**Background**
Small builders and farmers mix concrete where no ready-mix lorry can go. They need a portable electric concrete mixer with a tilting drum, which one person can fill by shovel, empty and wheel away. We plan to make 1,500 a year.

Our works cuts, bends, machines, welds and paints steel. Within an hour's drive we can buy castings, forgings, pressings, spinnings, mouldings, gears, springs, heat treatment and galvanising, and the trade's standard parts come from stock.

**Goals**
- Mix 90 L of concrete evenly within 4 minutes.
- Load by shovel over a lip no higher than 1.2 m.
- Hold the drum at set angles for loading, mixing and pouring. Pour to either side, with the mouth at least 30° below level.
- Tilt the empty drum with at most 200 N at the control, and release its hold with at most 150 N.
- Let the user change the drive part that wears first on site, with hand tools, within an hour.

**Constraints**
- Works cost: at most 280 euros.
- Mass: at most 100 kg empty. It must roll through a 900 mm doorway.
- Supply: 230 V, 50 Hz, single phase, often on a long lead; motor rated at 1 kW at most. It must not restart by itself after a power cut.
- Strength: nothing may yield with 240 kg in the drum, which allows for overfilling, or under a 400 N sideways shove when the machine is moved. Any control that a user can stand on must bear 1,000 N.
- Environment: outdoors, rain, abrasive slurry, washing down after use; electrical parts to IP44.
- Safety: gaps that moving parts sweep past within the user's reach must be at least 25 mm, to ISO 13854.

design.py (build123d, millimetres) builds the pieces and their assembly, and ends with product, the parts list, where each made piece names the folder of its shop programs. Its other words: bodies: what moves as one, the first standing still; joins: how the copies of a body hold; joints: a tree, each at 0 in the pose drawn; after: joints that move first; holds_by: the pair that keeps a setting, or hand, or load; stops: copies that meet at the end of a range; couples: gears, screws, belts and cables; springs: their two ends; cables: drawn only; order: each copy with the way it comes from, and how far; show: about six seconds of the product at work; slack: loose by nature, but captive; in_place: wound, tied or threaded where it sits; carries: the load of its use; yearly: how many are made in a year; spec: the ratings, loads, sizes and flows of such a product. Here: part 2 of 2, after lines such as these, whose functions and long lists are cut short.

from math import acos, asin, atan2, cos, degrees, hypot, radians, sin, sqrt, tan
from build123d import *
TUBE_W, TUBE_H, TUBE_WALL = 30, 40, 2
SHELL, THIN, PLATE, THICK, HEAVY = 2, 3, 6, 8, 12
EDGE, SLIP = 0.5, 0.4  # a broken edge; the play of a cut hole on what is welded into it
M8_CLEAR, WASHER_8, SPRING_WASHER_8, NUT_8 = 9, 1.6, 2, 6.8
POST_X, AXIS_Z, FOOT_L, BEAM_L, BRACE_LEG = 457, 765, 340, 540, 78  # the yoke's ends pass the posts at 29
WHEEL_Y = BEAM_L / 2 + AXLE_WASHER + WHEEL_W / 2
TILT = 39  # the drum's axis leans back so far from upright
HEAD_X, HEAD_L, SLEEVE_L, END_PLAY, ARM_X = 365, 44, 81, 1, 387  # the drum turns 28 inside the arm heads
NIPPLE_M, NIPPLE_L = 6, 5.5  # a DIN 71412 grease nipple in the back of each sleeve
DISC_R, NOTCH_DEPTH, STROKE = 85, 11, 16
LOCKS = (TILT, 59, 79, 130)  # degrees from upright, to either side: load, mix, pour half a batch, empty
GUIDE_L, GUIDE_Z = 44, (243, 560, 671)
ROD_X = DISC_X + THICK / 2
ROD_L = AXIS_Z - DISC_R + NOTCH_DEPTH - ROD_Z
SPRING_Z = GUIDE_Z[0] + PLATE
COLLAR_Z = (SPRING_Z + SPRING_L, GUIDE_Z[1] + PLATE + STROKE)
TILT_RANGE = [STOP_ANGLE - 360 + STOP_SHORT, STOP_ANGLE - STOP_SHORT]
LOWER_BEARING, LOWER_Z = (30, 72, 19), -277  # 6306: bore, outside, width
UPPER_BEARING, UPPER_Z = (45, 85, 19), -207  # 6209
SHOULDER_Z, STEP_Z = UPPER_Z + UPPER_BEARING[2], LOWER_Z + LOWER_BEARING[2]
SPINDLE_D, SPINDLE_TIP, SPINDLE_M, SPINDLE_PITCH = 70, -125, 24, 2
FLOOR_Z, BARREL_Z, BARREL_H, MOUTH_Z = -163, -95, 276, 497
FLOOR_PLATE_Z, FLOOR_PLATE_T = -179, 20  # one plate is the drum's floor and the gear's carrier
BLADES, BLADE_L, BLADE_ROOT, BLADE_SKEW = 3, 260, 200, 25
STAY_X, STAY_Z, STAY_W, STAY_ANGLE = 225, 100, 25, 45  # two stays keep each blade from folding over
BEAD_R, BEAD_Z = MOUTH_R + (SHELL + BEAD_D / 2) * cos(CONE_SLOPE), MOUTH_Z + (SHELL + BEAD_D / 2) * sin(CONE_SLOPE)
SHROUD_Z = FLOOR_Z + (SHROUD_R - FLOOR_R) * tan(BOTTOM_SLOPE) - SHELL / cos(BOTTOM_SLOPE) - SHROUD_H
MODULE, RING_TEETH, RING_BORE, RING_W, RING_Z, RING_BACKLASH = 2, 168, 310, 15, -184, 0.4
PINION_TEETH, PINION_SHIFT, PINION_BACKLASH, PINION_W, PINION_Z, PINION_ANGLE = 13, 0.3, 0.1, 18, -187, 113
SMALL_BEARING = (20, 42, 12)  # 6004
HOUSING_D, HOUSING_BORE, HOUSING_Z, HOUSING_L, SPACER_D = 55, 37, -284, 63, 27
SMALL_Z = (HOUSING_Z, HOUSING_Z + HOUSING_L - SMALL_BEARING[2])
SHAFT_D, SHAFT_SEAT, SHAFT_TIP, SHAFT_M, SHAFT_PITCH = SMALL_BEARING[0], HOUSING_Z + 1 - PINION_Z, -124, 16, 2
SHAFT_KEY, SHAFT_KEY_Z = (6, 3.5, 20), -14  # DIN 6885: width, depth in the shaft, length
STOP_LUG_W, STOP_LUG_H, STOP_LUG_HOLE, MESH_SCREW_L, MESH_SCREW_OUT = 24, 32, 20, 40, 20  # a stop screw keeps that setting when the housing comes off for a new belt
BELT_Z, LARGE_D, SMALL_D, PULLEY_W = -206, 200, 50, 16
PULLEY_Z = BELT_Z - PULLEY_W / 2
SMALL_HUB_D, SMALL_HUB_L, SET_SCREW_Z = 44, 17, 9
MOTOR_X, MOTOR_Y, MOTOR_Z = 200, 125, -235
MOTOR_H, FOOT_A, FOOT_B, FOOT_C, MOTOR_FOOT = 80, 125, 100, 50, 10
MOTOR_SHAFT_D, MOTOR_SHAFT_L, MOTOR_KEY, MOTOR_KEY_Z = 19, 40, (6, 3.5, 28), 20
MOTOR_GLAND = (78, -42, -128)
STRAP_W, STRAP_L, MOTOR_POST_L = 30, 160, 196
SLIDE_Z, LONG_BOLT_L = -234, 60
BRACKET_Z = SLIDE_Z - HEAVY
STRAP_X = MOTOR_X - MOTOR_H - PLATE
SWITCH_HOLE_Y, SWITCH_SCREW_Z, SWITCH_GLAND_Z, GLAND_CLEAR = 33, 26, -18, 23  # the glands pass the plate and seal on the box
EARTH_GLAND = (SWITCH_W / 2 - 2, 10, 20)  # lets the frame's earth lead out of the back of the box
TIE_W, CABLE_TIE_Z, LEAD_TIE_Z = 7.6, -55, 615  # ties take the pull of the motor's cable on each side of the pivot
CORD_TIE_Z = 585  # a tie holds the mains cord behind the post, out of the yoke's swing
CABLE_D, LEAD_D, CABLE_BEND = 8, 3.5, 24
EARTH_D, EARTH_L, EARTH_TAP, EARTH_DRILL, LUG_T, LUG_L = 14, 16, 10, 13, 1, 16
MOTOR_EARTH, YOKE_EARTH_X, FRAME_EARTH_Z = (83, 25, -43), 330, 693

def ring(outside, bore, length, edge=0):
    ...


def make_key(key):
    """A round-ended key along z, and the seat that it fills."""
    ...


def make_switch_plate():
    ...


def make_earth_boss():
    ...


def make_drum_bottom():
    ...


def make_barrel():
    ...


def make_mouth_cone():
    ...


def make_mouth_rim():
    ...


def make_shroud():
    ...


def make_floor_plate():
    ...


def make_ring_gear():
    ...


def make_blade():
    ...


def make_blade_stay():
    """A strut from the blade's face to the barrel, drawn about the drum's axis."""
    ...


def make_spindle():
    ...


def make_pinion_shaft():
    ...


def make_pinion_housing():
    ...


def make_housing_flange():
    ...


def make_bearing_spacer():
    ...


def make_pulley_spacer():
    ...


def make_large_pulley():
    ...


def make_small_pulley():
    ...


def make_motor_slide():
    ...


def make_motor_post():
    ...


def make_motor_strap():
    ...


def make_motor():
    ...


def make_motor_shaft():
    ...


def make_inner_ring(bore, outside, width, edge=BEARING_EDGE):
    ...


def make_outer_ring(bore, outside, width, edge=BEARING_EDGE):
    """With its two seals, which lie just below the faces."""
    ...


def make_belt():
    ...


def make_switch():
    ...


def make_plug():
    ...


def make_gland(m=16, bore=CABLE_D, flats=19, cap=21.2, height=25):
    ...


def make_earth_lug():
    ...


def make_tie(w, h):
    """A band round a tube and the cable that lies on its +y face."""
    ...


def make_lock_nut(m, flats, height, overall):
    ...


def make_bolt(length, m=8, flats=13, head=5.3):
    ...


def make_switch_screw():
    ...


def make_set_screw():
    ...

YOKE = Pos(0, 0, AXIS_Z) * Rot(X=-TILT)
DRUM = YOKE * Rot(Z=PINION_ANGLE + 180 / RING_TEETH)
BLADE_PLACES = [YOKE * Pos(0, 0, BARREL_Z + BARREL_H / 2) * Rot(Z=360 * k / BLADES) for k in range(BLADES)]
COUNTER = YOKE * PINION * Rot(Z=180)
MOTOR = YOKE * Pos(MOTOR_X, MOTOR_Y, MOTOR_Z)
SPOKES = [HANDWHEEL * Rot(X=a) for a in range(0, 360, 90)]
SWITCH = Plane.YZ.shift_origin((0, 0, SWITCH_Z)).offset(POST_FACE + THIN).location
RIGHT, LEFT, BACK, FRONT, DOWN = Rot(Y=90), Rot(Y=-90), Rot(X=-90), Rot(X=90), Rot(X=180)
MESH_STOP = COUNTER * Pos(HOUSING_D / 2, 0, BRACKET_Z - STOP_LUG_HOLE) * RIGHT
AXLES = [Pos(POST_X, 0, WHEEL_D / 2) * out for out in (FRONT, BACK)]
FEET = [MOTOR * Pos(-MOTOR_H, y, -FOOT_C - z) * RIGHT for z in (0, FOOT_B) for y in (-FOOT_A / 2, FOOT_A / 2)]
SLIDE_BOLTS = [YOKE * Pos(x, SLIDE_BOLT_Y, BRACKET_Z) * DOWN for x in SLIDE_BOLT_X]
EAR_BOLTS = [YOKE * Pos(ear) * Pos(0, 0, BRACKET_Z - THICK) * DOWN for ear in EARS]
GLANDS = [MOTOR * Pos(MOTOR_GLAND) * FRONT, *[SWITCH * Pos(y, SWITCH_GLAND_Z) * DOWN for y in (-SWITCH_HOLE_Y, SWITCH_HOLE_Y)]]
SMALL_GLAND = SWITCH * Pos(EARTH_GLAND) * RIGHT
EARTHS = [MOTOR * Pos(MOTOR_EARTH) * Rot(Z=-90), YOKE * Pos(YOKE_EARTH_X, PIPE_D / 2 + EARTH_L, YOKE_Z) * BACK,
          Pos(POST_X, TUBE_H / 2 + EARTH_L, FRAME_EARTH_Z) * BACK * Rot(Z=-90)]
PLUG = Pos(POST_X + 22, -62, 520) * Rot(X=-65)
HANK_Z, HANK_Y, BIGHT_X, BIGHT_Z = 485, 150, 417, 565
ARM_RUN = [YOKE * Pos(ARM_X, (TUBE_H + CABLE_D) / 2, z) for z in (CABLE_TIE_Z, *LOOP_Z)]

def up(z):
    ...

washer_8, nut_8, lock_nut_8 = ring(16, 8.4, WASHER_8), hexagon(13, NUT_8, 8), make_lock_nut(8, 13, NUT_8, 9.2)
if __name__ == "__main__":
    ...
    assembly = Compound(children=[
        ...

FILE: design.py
        YOKE * up(LOWER_Z) * make_outer_ring(*LOWER_BEARING),  # Lower bearing outer-1
        YOKE * up(LOWER_Z) * make_inner_ring(*LOWER_BEARING),  # Lower bearing inner-1
        YOKE * up(UPPER_Z) * make_outer_ring(*UPPER_BEARING),  # Upper bearing outer-1
        YOKE * up(UPPER_Z) * make_inner_ring(*UPPER_BEARING),  # Upper bearing inner-1
        YOKE * up(SHOULDER_Z) * make_spindle(),  # Spindle-1

        YOKE * up(LOWER_Z) * DOWN * ring(44, 25, 4),  # Spindle washer-1
        YOKE * up(LOWER_Z - 4) * DOWN * make_lock_nut(SPINDLE_M, 36, 20.2, 28),  # Spindle nut-1
        YOKE * up(FLOOR_Z) * make_drum_bottom(),  # Drum bottom-1
        YOKE * up(FLOOR_PLATE_Z) * make_floor_plate(),  # Floor plate-1
        YOKE * up(BARREL_Z) * make_barrel(),  # Barrel-1
        YOKE * up(MOUTH_Z) * DOWN * make_mouth_cone(),  # Mouth cone-1
        YOKE * up(BEAD_Z) * make_mouth_rim(),  # Mouth rim-1
        *[place * Rot(X=90 - BLADE_SKEW) * up(-THIN / 2) * make_blade() for place in BLADE_PLACES],  # Blade
        *[place * Rot(X=a) * up(STAY_Z) * make_blade_stay() for place in BLADE_PLACES for a in (0, 180)],  # Blade stay
        YOKE * up(SHROUD_Z) * make_shroud(),  # Shroud-1
        DRUM * up(RING_Z) * make_ring_gear(),  # Ring gear-1
        COUNTER * up(PINION_Z) * make_pinion_shaft(),  # Pinion shaft-1
        COUNTER * Pos(SHAFT_D / 2 - SHAFT_KEY[1], 0, PINION_Z + SHAFT_KEY_Z) * make_key(SHAFT_KEY),  # Pulley key-1
        COUNTER * up(PULLEY_Z) * make_large_pulley(),  # Large pulley-1
        COUNTER * up(HOUSING_Z + HOUSING_L) * make_pulley_spacer(),  # Pulley spacer-1
        COUNTER * up(HOUSING_Z + SMALL_BEARING[2]) * make_bearing_spacer(),  # Bearing spacer-1
        *[COUNTER * up(z) * make_outer_ring(*SMALL_BEARING, EDGE) for z in SMALL_Z],  # Pinion bearing outer
        *[COUNTER * up(z) * make_inner_ring(*SMALL_BEARING, EDGE) for z in SMALL_Z],  # Pinion bearing inner
        COUNTER * up(HOUSING_Z) * make_pinion_housing(),  # Pinion housing-1
        COUNTER * up(BRACKET_Z - THICK) * make_housing_flange(),  # Housing flange-1
        COUNTER * up(HOUSING_Z) * DOWN * ring(30, 17, 3),  # Pinion washer-1
        COUNTER * up(HOUSING_Z - 3) * DOWN * make_lock_nut(SHAFT_M, 24, 14.8, 19.6),  # Pinion nut-1
        *[ear * washer_8 for ear in EAR_BOLTS],  # Washer
        *[place * up(WASHER_8) * ring(14.8, 8.1, SPRING_WASHER_8) for place in (*EAR_BOLTS, SLIDE_BOLTS[0])],  # Spring washer
        *[ear * up(WASHER_8 + SPRING_WASHER_8) * make_bolt(25) for ear in EAR_BOLTS],  # Flange bolt
        YOKE * up(SLIDE_Z) * make_motor_slide(),  # Motor slide-1
        YOKE * Pos(STRAP_X - TUBE_W / 2, MOTOR_Y, SLIDE_Z - MOTOR_POST_L) * make_motor_post(),  # Motor post-1
        *[YOKE * Pos(STRAP_X, MOTOR_Y, MOTOR_Z - FOOT_C - z) * RIGHT * Rot(Z=90) * make_motor_strap() for z in (0, FOOT_B)],  # Motor strap
        SLIDE_BOLTS[0] * up(WASHER_8 + SPRING_WASHER_8) * make_bolt(25),  # Slide bolt-1
        SLIDE_BOLTS[1] * up(LONG_BOLT_L - HEAVY - THICK) * make_bolt(LONG_BOLT_L),  # Long slide bolt-1
        *[bolt * washer_8 for bolt in SLIDE_BOLTS],  # Washer
        *[SLIDE_BOLTS[1] * up(WASHER_8 + z) * nut_8 for z in (0, NUT_8)],  # Nut
        MOTOR * make_motor(),  # Motor-1
        MOTOR * make_motor_shaft(),  # Motor shaft-1
        MOTOR * Pos(MOTOR_SHAFT_D / 2 - MOTOR_KEY[1], 0, MOTOR_KEY_Z) * make_key(MOTOR_KEY),  # Motor key-1
        MOTOR * up(PULLEY_Z - SMALL_HUB_L - MOTOR_Z) * make_small_pulley(),  # Small pulley-1
        MOTOR * Pos(SMALL_HUB_D / 2, 0, PULLEY_Z - SMALL_HUB_L - MOTOR_Z + SET_SCREW_Z) * RIGHT * make_set_screw(),  # Set screw-1
        *[foot * up(-PLATE) * DOWN * make_bolt(30) for foot in FEET],  # Motor bolt
        *[foot * up(MOTOR_FOOT) * washer_8 for foot in FEET],  # Washer
        *[foot * up(MOTOR_FOOT + WASHER_8) * lock_nut_8 for foot in FEET],  # Motor nut
        YOKE * up(BELT_Z) * make_belt(),  # Belt-1
        SWITCH * up(-THIN) * make_switch_plate(),  # Switch plate-1
        SWITCH * make_switch(),  # Switch box-1

        *[SWITCH * Pos(y, SWITCH_SCREW_Z, -THIN) * DOWN * make_switch_screw() for y in (-SWITCH_HOLE_Y, SWITCH_HOLE_Y)],  # Switch screw
        *[place * make_gland() for place in GLANDS],  # Gland
        SMALL_GLAND * make_gland(12, LEAD_D, 15, 16.8, 22),  # Earth gland-1
        *[place * make_earth_boss() for place in EARTHS[1:]],  # Earth boss
        *[place * make_earth_lug() for place in EARTHS],  # Earth lug
        *[place * up(LUG_T) * ring(10, 5.3, 0.6) for place in EARTHS],  # Serrated washer
        *[place * up(LUG_T + 0.6) * make_bolt(10, 5, 8, 3.5) for place in EARTHS],  # Earth screw
        YOKE * Pos(ARM_X, 0, CABLE_TIE_Z) * make_tie(TUBE_W, TUBE_H),  # Cable tie-1
        Pos(POST_X, 0, CORD_TIE_Z) * make_tie(TUBE_W, TUBE_H),  # Cable tie-2
        Pos(POST_X, 0, LEAD_TIE_Z) * Rot(Z=90) * make_tie(TUBE_H, TUBE_W),  # Lead tie-1
        PLUG * make_plug(),  # Plug-1
    ])


# ---- The product

def at(place, *point):
    return list((place * Pos(*point or (0, 0, 0))).position)


def way(place, *direction):
    return list(Vector(at(place, *direction)) - place.position)


def out_of_switch(gland, lean):
    """A cable's way through its gland and round a quarter turn, after which it runs down and leans back by so many degrees."""
    down = Vector(NZ).rotate(Axis.X, lean)
    return [*[["frame", at(gland, 0, 0, z), NX] for z in (-15, 22)], ["frame", list(Vector(at(gland, 0, 0, 22 + CABLE_BEND)) + down * CABLE_BEND), list(down)]]


def copies(name, *numbers):
    return [f"{name}-{n}" for n in numbers]


def made(finish, material, *names, **more):
    return {n: {"folder": n.lower().replace(" ", "_"), "material": material, "finish": finish, **more} for n in names}


def thread(male, d, pitch, start, end):
    return {"male": male, "d": d, "pitch": pitch, "from": list(start), "to": list(end)}


def put(names, direction=None, travel=60):
    names = [names] if isinstance(names, str) else names
    return {"put": names, "from": list(direction), "travel": travel} if direction else {"put": names}


NAVY, YELLOW, ZINC, EARTH_WIRE = "#0c1f38 paint", "#f7bb00 paint", "zinc steel", "#5f8f2a plastic"
S235, S355, DC01 = "mild steel S235", "structural steel S355", "steel DC01"
X, Y, Z, NX, NY, NZ = (1, 0, 0), (0, 1, 0), (0, 0, 1), (-1, 0, 0), (0, -1, 0), (0, 0, -1)

MOUTH, UNDER, BEHIND, AHEAD = way(YOKE, *Z), way(YOKE, *NZ), way(YOKE, *Y), way(YOKE, *NY)
MOTOR_NAME = "single-phase motor IEC 80 B3 230 V 750 W 1400 rpm IP54 with run capacitor, thermal protector and earth terminal"
SWITCH_NAME = "no-volt-release start/stop switch 230 V 16 A, two-pole, with 6 A overload breaker and earth terminal, in an IP54 box"
WHEEL_NAME = "solid rubber wheel 170 x 40 on steel discs, bore 20"
OUTER_RINGS, INNER_RINGS = ([f"{n} bearing {r}-1" for n in ("Lower", "Upper")] for r in ("outer", "inner"))
GUIDES = ["Guide-1", *copies("Upper guide", 1, 2)]
STAYS = copies("Blade stay", *range(1, 2 * BLADES + 1))
EARTHING = [[f"{name}-{n}" for name in ("Earth lug", "Serrated washer", "Earth screw")] for n in (1, 2, 3)]

WELDS = {  # MIG; the drum's seams are continuous
    "Long post-1": ["Foot-1", "Crossbar-1", "Brace-1", "Post cap-1", *GUIDES],
    "Axle beam-1": ["Crossbar-1", "Short post-1", *copies("Stub axle", 1, 2)],
    "Short post-1": ["Brace-2", "Post cap-2", "Switch plate-1", "Earth boss-2"],
    "Crossbar-1": copies("Brace", 1, 2), "Post cap-1": ["Sleeve-1"], "Post cap-2": ["Sleeve-2"],
    "Lock rod-1": ["Pedal-1"],
    "Handwheel shaft-1": ["Index disc-1", *copies("Spoke", 1, 2, 3, 4)],
    "Handwheel rim-1": copies("Spoke", 1, 2, 3, 4),
    "Hub-1": copies("Yoke tube", 1, 2), "Drive bracket-1": ["Yoke tube-1", "Hub-1", "Stop lug-1"],
    "Yoke arm-1": ["Yoke tube-1", "Arm head-1"], "Yoke arm-2": ["Yoke tube-2", "Arm head-2", *copies("Cable loop", 1, 2)], "Yoke tube-2": ["Earth boss-1"],
    "Drum bottom-1": ["Floor plate-1", "Shroud-1", "Barrel-1"],
    "Floor plate-1": ["Spindle-1"],
    "Barrel-1": ["Mouth cone-1", *copies("Blade", 1, 2, 3), *STAYS], "Mouth cone-1": ["Mouth rim-1"],
    **{f"Blade-{k + 1}": STAYS[2 * k:2 * k + 2] for k in range(BLADES)},
    "Pinion housing-1": ["Housing flange-1"],
    "Motor post-1": ["Motor slide-1", *copies("Motor strap", 1, 2)],
}
PRESSED = {
    "Floor plate-1": ["Ring gear-1"], "Spindle-1": INNER_RINGS, "Pinion shaft-1": copies("Pinion bearing inner", 1, 2),
    "Cross pin-1": ["Arm head-1", "Handwheel shaft-1"], "Cross pin-2": ["Arm head-2", "Pivot pin-1"],
    "Collar pin-1": ["Collar-1", "Lock rod-1"], "Collar pin-2": ["Collar-2", "Lock rod-1"],
    "Axle pin-1": ["Stub axle-1"], "Axle pin-2": ["Stub axle-2"], "Tube cap-1": ["Yoke tube-1"], "Tube cap-2": ["Yoke tube-2"],
}
TIED = {"Cable tie-1": ["Yoke arm-2"], "Cable tie-2": ["Short post-1"], "Lead tie-1": ["Short post-1"]}

product = {
    "name": "Tilting-drum concrete mixer",
    "yearly": 1500,
    "pieces": {
        **made(NAVY, S235, "Foot", "Axle beam", "Crossbar", "Long post", "Short post", "Brace", "Post cap", "Guide", "Upper guide", "Switch plate", "Cable loop", "Earth boss",
               "Index disc", "Handwheel rim", "Spoke", "Drive bracket", "Stop lug", "Housing flange", "Motor slide", "Motor post", "Motor strap", "Collar"),
        **made(NAVY, S355, "Sleeve", "Stub axle", "Lock rod", "Pedal", "Handwheel shaft", "Pivot pin", "Arm head", "Yoke arm", "Yoke tube", "Hub", "Pinion housing"),
        **made(YELLOW, DC01, "Drum bottom", "Barrel", "Mouth cone", "Shroud"),
        **made(YELLOW, S235, "Mouth rim", "Blade", "Blade stay", "Floor plate"),
        **made(YELLOW, "steel C45", "Ring gear"),
        **made(YELLOW, S355, "Spindle"),
        **made(ZINC, S235, "Bearing spacer", "Pulley spacer"),
        **made("blackened steel", "alloy steel 42CrMo4", "Pinion shaft"),  # quenched and tempered bar: the overhung pinion bends it at the keyseat
        **made("blackened steel", "spring steel", "Lock spring"),
        **made(NAVY, "cast iron", "Large pulley"),
        **made("aluminium", "aluminium 6061-T6", "Small pulley"),
        "Motor": {"bought": MOTOR_NAME, "finish": "#9dbbdc paint", "material": "aluminium", "grams": 10500,
                  "threads": [thread(False, 16, 1.5, MOTOR_GLAND, Vector(MOTOR_GLAND) + (0, 12, 0)),
                              thread(False, 5, 0.8, MOTOR_EARTH, Vector(MOTOR_EARTH) - (0, 0, 12))]},
        "Motor shaft": {"bought": MOTOR_NAME, "finish": "steel", "material": "steel", "grams": 180},
        "Switch box": {"bought": SWITCH_NAME, "finish": "#12a5dc plastic", "material": "ABS V0", "grams": 250,
                       "threads": [thread(False, d, pitch, (y, z, 0), (y, z, 12)) for y in (-SWITCH_HOLE_Y, SWITCH_HOLE_Y)
                                   for z, d, pitch in ((SWITCH_SCREW_Z, 4, 0.7), (SWITCH_GLAND_Z, 16, 1.5))]
                       + [thread(False, 12, 1.5, EARTH_GLAND, Vector(EARTH_GLAND) - (12, 0, 0))]},
        "Plug": {"bought": "earthed mains plug CEE 7/7 250 V 16 A", "finish": "black rubber", "material": "PVC", "grams": 50},
        **{n: {"bought": f"GLAND M{m}", "finish": "black plastic"} for n, m in (("Gland", 16), ("Earth gland", 12))},
        "Grease nipple": {"bought": "grease nipple DIN 71412 A M6", "finish": ZINC, "material": "steel",
                          "threads": [thread(True, NIPPLE_M, 1, (0, 0, 0), (0, 0, -NIPPLE_L))]},
        "Spindle nut": {"bought": "nylon-insert nut ISO 10512 M24x2", "finish": "blackened steel", "material": "steel",
                        "threads": [thread(False, SPINDLE_M, SPINDLE_PITCH, (0, 0, 0), (0, 0, 20.2))]},
        "Earth lug": {"bought": "ring terminal DIN 46234 5-2.5", "finish": "steel", "material": "copper"},
        **{n: {"bought": f"cable tie {TIE_W} x {length}", "finish": "black plastic", "material": "PA6"} for n, length in (("Cable tie", 250), ("Lead tie", 200))},
        "Tube cap": {"bought": "ribbed tube cap 42 for walls of 3 to 5", "finish": "black plastic", "material": "LDPE"},
        "Belt": {"bought": "V-belt XPZ 962", "finish": "black rubber", "material": "rubber", "grams": 65},
        "Wheel": {"bought": WHEEL_NAME, "finish": ZINC, "material": "steel", "grams": 450},
        "Tyre": {"bought": WHEEL_NAME, "finish": "black rubber", "material": "rubber", "grams": 500},
        **{f"{n} bearing {r}": {"bought": f"sealed ball bearing {size}-2RS", "finish": "steel", "material": "steel", "grams": grams}
           for n, size, whole in (("Lower", 6306, 350), ("Upper", 6209, 420), ("Pinion", 6004, 70)) for r, grams in (("outer", 0.7 * whole), ("inner", 0.3 * whole))},
        **{n: {"bought": b, "finish": "blackened steel", "material": "steel"} for n, b in {
            "Cross pin": "spring pin ISO 8752 10x40", "Collar pin": "spring pin ISO 8752 4x24", "Axle pin": "spring pin ISO 8752 4x30",
            "Pulley key": "parallel key DIN 6885 A 6x6x20", "Motor key": "parallel key DIN 6885 A 6x6x28",
            "Spring washer": "spring washer DIN 127 B8", "Serrated washer": "serrated lock washer DIN 6798 A5"}.items()},
        **{n: {"bought": b} for n, b in {
            "Axle washer": "ISO7089 M20", "Spindle washer": "ISO7089 M24", "Pinion washer": "ISO7089 M16",
            "Pinion nut": "ISO7040 M16", "Washer": "ISO7089 M8", "Motor bolt": "ISO4017 M8x30", "Motor nut": "ISO7040 M8",
            "Switch screw": "ISO7045 M4x12", "Earth screw": "ISO4017 M5x10"}.items()},
        "Set screw": {"bought": "ISO4026 M6x10"},  # it goes in with thread locker, which is not listed as a join
        **{n: {"bought": b, "finish": "blackened steel"} for n, b in {
            "Flange bolt": "ISO4017 M8x25", "Slide bolt": "ISO4017 M8x25", "Long slide bolt": f"ISO4017 M8x{LONG_BOLT_L}", "Nut": "ISO4032 M8",
            "Mesh screw": f"ISO4017 M8x{MESH_SCREW_L}", "Mesh nut": "ISO4032 M8"}.items()},
    },
    "bodies": {
        "frame": ["Foot-1"],
        "lock": ["Lock rod-1", "Pedal-1", *copies("Collar", 1, 2), *copies("Collar pin", 1, 2)],
        "yoke": [*[f"{n}-1" for n in ("Hub", "Drive bracket", "Handwheel shaft", "Index disc", "Handwheel rim", "Pivot pin", "Pinion housing",
                                      "Housing flange", "Motor slide", "Motor post", "Slide bolt", "Long slide bolt", "Motor", "Gland", "Belt", "Earth boss",
                                      "Stop lug", "Mesh screw", "Mesh nut")],
                 *[c for n in ("Cross pin", "Arm head", "Yoke arm", "Yoke tube", "Pinion bearing outer",
                               "Flange bolt", "Motor strap", "Nut", "Tube cap", "Cable loop") for c in copies(n, 1, 2)],
                 *OUTER_RINGS, *copies("Washer", *range(1, 9)), *copies("Spring washer", 1, 2, 3), *EARTHING[0], *EARTHING[1], "Cable tie-1",
                 *[c for n in ("Spoke", "Motor bolt", "Motor nut") for c in copies(n, 1, 2, 3, 4)]],
        "drum": [*[f"{n}-1" for n in ("Drum bottom", "Barrel", "Mouth cone", "Mouth rim", "Shroud", "Floor plate", "Ring gear",
                                      "Spindle", "Spindle washer", "Spindle nut")],
                 *copies("Blade", 1, 2, 3), *STAYS, *INNER_RINGS],
        "countershaft": [*[f"{n}-1" for n in ("Pinion shaft", "Pulley key", "Large pulley", "Pulley spacer", "Bearing spacer", "Pinion washer", "Pinion nut")],
                         *copies("Pinion bearing inner", 1, 2)],
        "rotor": ["Motor shaft-1", "Motor key-1", "Small pulley-1", "Set screw-1"],
        "plug": ["Plug-1"],
        "front wheel": ["Wheel-1", "Tyre-1"],
        "rear wheel": ["Wheel-2", "Tyre-2"],
    },
    "joins": [[a, b, kind] for kind, table in (("weld", WELDS), ("press", PRESSED), ("tie", TIED)) for a in table for b in table[a]],
    "joints": [
        # the round rod also swivels by 7 degrees, until the pedal meets the post, and has its full stroke there too
        {"name": "pedal", "type": "slide", "on": "frame", "moves": "lock", "at": [-ROD_X, 0, GUIDE_Z[2]], "axis": NZ, "range": [0, STROKE]},
        {"name": "tilt", "type": "hinge", "on": "frame", "moves": "yoke", "at": at(YOKE), "axis": NX, "range": TILT_RANGE, "after": {"pedal": STROKE},
         "holds_by": ["Lock rod-1", "Index disc-1"]},
        {"name": "motor", "type": "hinge", "on": "yoke", "moves": "rotor", "at": at(MOTOR), "axis": MOUTH},
        {"name": "pinion", "type": "hinge", "on": "yoke", "moves": "countershaft", "at": at(COUNTER, 0, 0, PINION_Z), "axis": MOUTH},
        {"name": "drum", "type": "hinge", "on": "yoke", "moves": "drum", "at": at(YOKE, 0, 0, SHOULDER_Z), "axis": MOUTH},
        {"name": "plug", "type": "ball", "on": "frame", "moves": "plug", "at": at(PLUG, 0, 0, 58), "axis": way(PLUG, *Z), "range": [-10, 10], "slack": True},
        *[{"name": n, "type": "hinge", "on": "frame", "moves": n, "at": at(axle, 0, 0, WHEEL_Y), "axis": Y} for n, axle in zip(("front wheel", "rear wheel"), AXLES)],
    ],
    "stops": [{"joint": "pedal", "at": 0, "between": ["Lock rod-1", "Index disc-1"]}, {"joint": "pedal", "at": STROKE, "between": ["Collar-2", "Upper guide-1"]},
              *[{"joint": "tilt", "at": end, "between": ["Index disc-1", "Upper guide-2"]} for end in TILT_RANGE]],
    "couples": [
        {"follows": "pinion", "drive": "motor", "ratio": SMALL_D / LARGE_D, "between": ["Large pulley-1", "Small pulley-1"], "belt": "Belt-1"},
        {"follows": "drum", "drive": "pinion", "ratio": -PINION_TEETH / RING_TEETH, "between": ["Ring gear-1", "Pinion shaft-1"]},
    ],
    "springs": [{"copy": "Lock spring-1", "from": ["frame", [-ROD_X, 0, SPRING_Z]], "to": ["lock", [-ROD_X, 0, COLLAR_Z[0]]]}],
    "cables": [
        # three cores from the switch to the motor: tied to the post, a slack bight under the pivot, then down the yoke arm
        {"d": CABLE_D, "finish": "black rubber", "through": [
            *out_of_switch(GLANDS[1], 40), ["frame", [POST_X - (TUBE_W + CABLE_D) / 2, 0, LEAD_TIE_Z], NZ],
            ["frame", [BIGHT_X + 10, 35, BIGHT_Z], (-0.2, 1, 0)], ["frame", [BIGHT_X, 70, LEAD_TIE_Z], Z],
            ["yoke", at(ARM_RUN[0], 10, 70, 20), way(YOKE, 0, -1, 1)], ["yoke", at(ARM_RUN[0], 5, 30, 32), AHEAD], *[["yoke", at(place), UNDER] for place in ARM_RUN],
            *[["yoke", at(GLANDS[0], 0, 0, z), BEHIND] for z in (25, -12)]]},
        # earth leads of 2.5 mm2, from the motor to the yoke and from the switch's earth terminal to the frame: neither crosses the pivot
        {"d": LEAD_D, "finish": EARTH_WIRE, "through": [
            ["yoke", at(EARTHS[0], LUG_L - 6, 0, 2.5), way(EARTHS[0], *X)], ["yoke", at(EARTHS[1], LUG_L - 6, 0, 2.5), way(EARTHS[1], *NX)]]},
        {"d": LEAD_D, "finish": EARTH_WIRE, "through": [
            *[["frame", at(SMALL_GLAND, 0, 0, z), Y] for z in (-15, 22)], ["frame", at(EARTHS[2], 40, 0, 25), NY],
            ["frame", at(EARTHS[2], LUG_L - 6, 0, 2.5), way(EARTHS[2], *NX)]]},
        # three-core mains cord, tied to the post and hanked on it
        {"d": CABLE_D, "finish": "black rubber", "through": [
            *out_of_switch(GLANDS[2], 0), ["frame", [POST_X, (TUBE_H + CABLE_D) / 2, CORD_TIE_Z], NZ], ["frame", [POST_X, SWITCH_HOLE_Y, HANK_Z + 45], NZ],
            ["frame", [POST_X, HANK_Y, HANK_Z - 12], X], ["frame", [POST_X + 22, 0, HANK_Z + 20], NY], ["frame", [POST_X, -60, HANK_Z + 22], NX],
            ["frame", [POST_X - 20, 0, HANK_Z + 24], Y], ["frame", [POST_X, HANK_Y + 12, HANK_Z - 4], X], ["frame", [POST_X + 24, 50, HANK_Z + 55], NY],
            ["frame", at(PLUG, 0, 0, 60), way(PLUG, *NZ)], ["plug", at(PLUG, 0, 0, 30), way(PLUG, *NZ)]]},
    ],
    "order": [  # each weldment is painted before anything is fitted to it; the paint has no step here
        put("Foot-1"), put("Long post-1", Z), put("Crossbar-1", X), put("Axle beam-1", X), put("Short post-1", Z), put(copies("Brace", 1, 2), NY),
        put(copies("Post cap", 1, 2), Z), put(copies("Sleeve", 1, 2), Z), put(GUIDES, NX), put("Earth boss-2", Y), put("Switch plate-1", X),
        put(copies("Stub axle", 1, 2), NZ, 30), put(copies("Grease nipple", 1, 2), Y),
        *[step for n, out in ((1, NY), (2, Y)) for step in (
            put(f"Axle washer-{2 * n - 1}", out, 80), put([f"Wheel-{n}", f"Tyre-{n}"], out, 80), put(f"Axle washer-{2 * n}", out), put(f"Axle pin-{n}", Z, 120))],
        put("Lock spring-1", NX), put(copies("Collar", 1, 2), NX),
        {"group": "rod", "steps": [put("Lock rod-1"), put("Pedal-1", NZ)]}, put("@rod", NZ, ROD_L), put("Collar pin-1", NX), put("Collar pin-2", NY),
        {"group": "switch", "steps": [put("Switch box-1"), put(copies("Gland", 2, 3), NX), put("Earth gland-1", Y)]}, put("@switch", X), put(copies("Switch screw", 1, 2), NX),
        {"group": "yoke", "steps": [
            put("Hub-1"), put("Yoke tube-1", NX), put("Yoke tube-2", X), put(copies("Yoke arm", 1, 2), MOUTH), put(copies("Arm head", 1, 2), MOUTH),
            put("Drive bracket-1", BEHIND), put("Stop lug-1", UNDER), put([*copies("Cable loop", 1, 2), "Earth boss-1"], BEHIND),
            put("Tube cap-1", NX), put("Tube cap-2", X)]},
        put("@yoke", AHEAD, 400),
        {"group": "handwheel", "steps": [
            put("Handwheel rim-1"), *[{"put": [f"Spoke-{n}"], "path": [way(place, 0, 0, -6), (40, 0, 0)]} for n, place in enumerate(SPOKES, 1)],
            put("Handwheel shaft-1", X), put("Index disc-1", X, 150)]},
        put("@handwheel", NX, 150), put("Pivot pin-1", X, 150), put(copies("Cross pin", 1, 2), AHEAD),
        {"group": "motor", "steps": [
            put("Motor post-1"), put("Motor slide-1", MOUTH), put(copies("Motor strap", 1, 2), X), put(["Motor-1", "Motor shaft-1"], X),
            put(copies("Motor bolt", 1, 2, 3, 4), NX),
            *[{"put": names, "path": [(15, 0, 0), way(YOKE, 0, y, 0)]} for n, y in ((1, -50), (2, 50))
              for names in (copies("Washer", n + 4, n + 6), copies("Motor nut", n, n + 2))],
            put("Motor key-1", X), put("Small pulley-1", MOUTH), put("Set screw-1", X), put("Gland-1", AHEAD)]},
        put("@motor", MOUTH, 300), put(copies("Washer", 3, 4), UNDER), put("Spring washer-3", UNDER), put("Slide bolt-1", UNDER),
        {"group": "long bolt", "steps": [put("Long slide bolt-1"), put("Nut-2", MOUTH), put("Nut-1", MOUTH)]}, put("@long bolt", UNDER),
        *[put(name, way(place, *Z), 30) for place, names in zip(EARTHS, EARTHING) for name in names],
        {"group": "countershaft", "steps": [
            put("Pinion housing-1"), put("Housing flange-1", UNDER),
            {"group": "pinion", "steps": [
                put("Pinion shaft-1"), put("Pulley key-1", way(COUNTER, *X)), put("Large pulley-1", UNDER, 120), put("Pulley spacer-1", UNDER, 100),
                put(["Pinion bearing outer-2", "Pinion bearing inner-2"], UNDER, 100), put("Bearing spacer-1", UNDER, 100)]},
            put("@pinion", MOUTH, 100), put(["Pinion bearing outer-1", "Pinion bearing inner-1"], UNDER), put("Pinion washer-1", UNDER), put("Pinion nut-1", UNDER)]},
        put("@countershaft", way(COUNTER, *NX), 250),
        put(copies("Washer", 1, 2), UNDER), put(copies("Spring washer", 1, 2), UNDER), put(copies("Flange bolt", 1, 2), UNDER),
        {"group": "mesh stop", "steps": [put("Mesh screw-1"), put("Mesh nut-1", way(MESH_STOP, *NZ))]}, put("@mesh stop", way(MESH_STOP, *Z), 30),
        {"put": ["Belt-1"], "in_place": "wound"},  # the endless belt is laid on with the motor slid in, and the slide's bolts are tightened after
        {"group": "drum", "steps": [
            put("Floor plate-1"), put("Spindle-1", UNDER), put("Drum bottom-1", UNDER, 240),
            put("Shroud-1", UNDER), put("Barrel-1", MOUTH),
            *[step for k, place in enumerate(BLADE_PLACES) for step in (
                {"group": f"blade {k + 1}", "steps": [put(f"Blade-{k + 1}"), put(STAYS[2 * k], way(place, *Y), 150), put(STAYS[2 * k + 1], way(place, *NY), 150)]},
                put(f"@blade {k + 1}", MOUTH, 300))],
            put("Mouth cone-1", MOUTH), put("Mouth rim-1", MOUTH), put("Ring gear-1", UNDER, 160),
            put([OUTER_RINGS[1], INNER_RINGS[1]], UNDER, 140)]},
        # the upper bearing, already on the spindle, slides into the hub; the nut then draws the lower one on
        put("@drum", MOUTH, 400), put([OUTER_RINGS[0], INNER_RINGS[0]], UNDER), put("Spindle washer-1", UNDER), put("Spindle nut-1", UNDER), put("Plug-1", NY),
        {"put": [*copies("Cable tie", 1, 2), "Lead tie-1"], "in_place": "tied"},
    ],
    "show": [
        {"move": {"motor": 7200}, "seconds": 2, "steady": True},
        {"move": {"pedal": STROKE, "motor": 9000}, "seconds": 0.5, "steady": True},
        {"move": {"tilt": LOCKS[-1] - TILT, "motor": 16200}, "seconds": 2, "steady": True},
        {"move": {"pedal": 0, "motor": 18000}, "seconds": 0.5, "steady": True},
        {"move": {"motor": 23400}, "seconds": 1.5, "steady": True},
    ],
    "carries": [{"on": ["Barrel-1", "Floor plate-1"], "newtons": 2400}],
    "spec": {"volts": 230, "watts": 750, "ip": 44, "size": [1119, 786, 1274], "grams": 87000,
             "loads": [{"joint": "tilt", "newton_metres": 280}]},  # a 240 kg batch tips with 140 N m in the loading notch and 200 in the mixing notch; the rest is for its surge
}
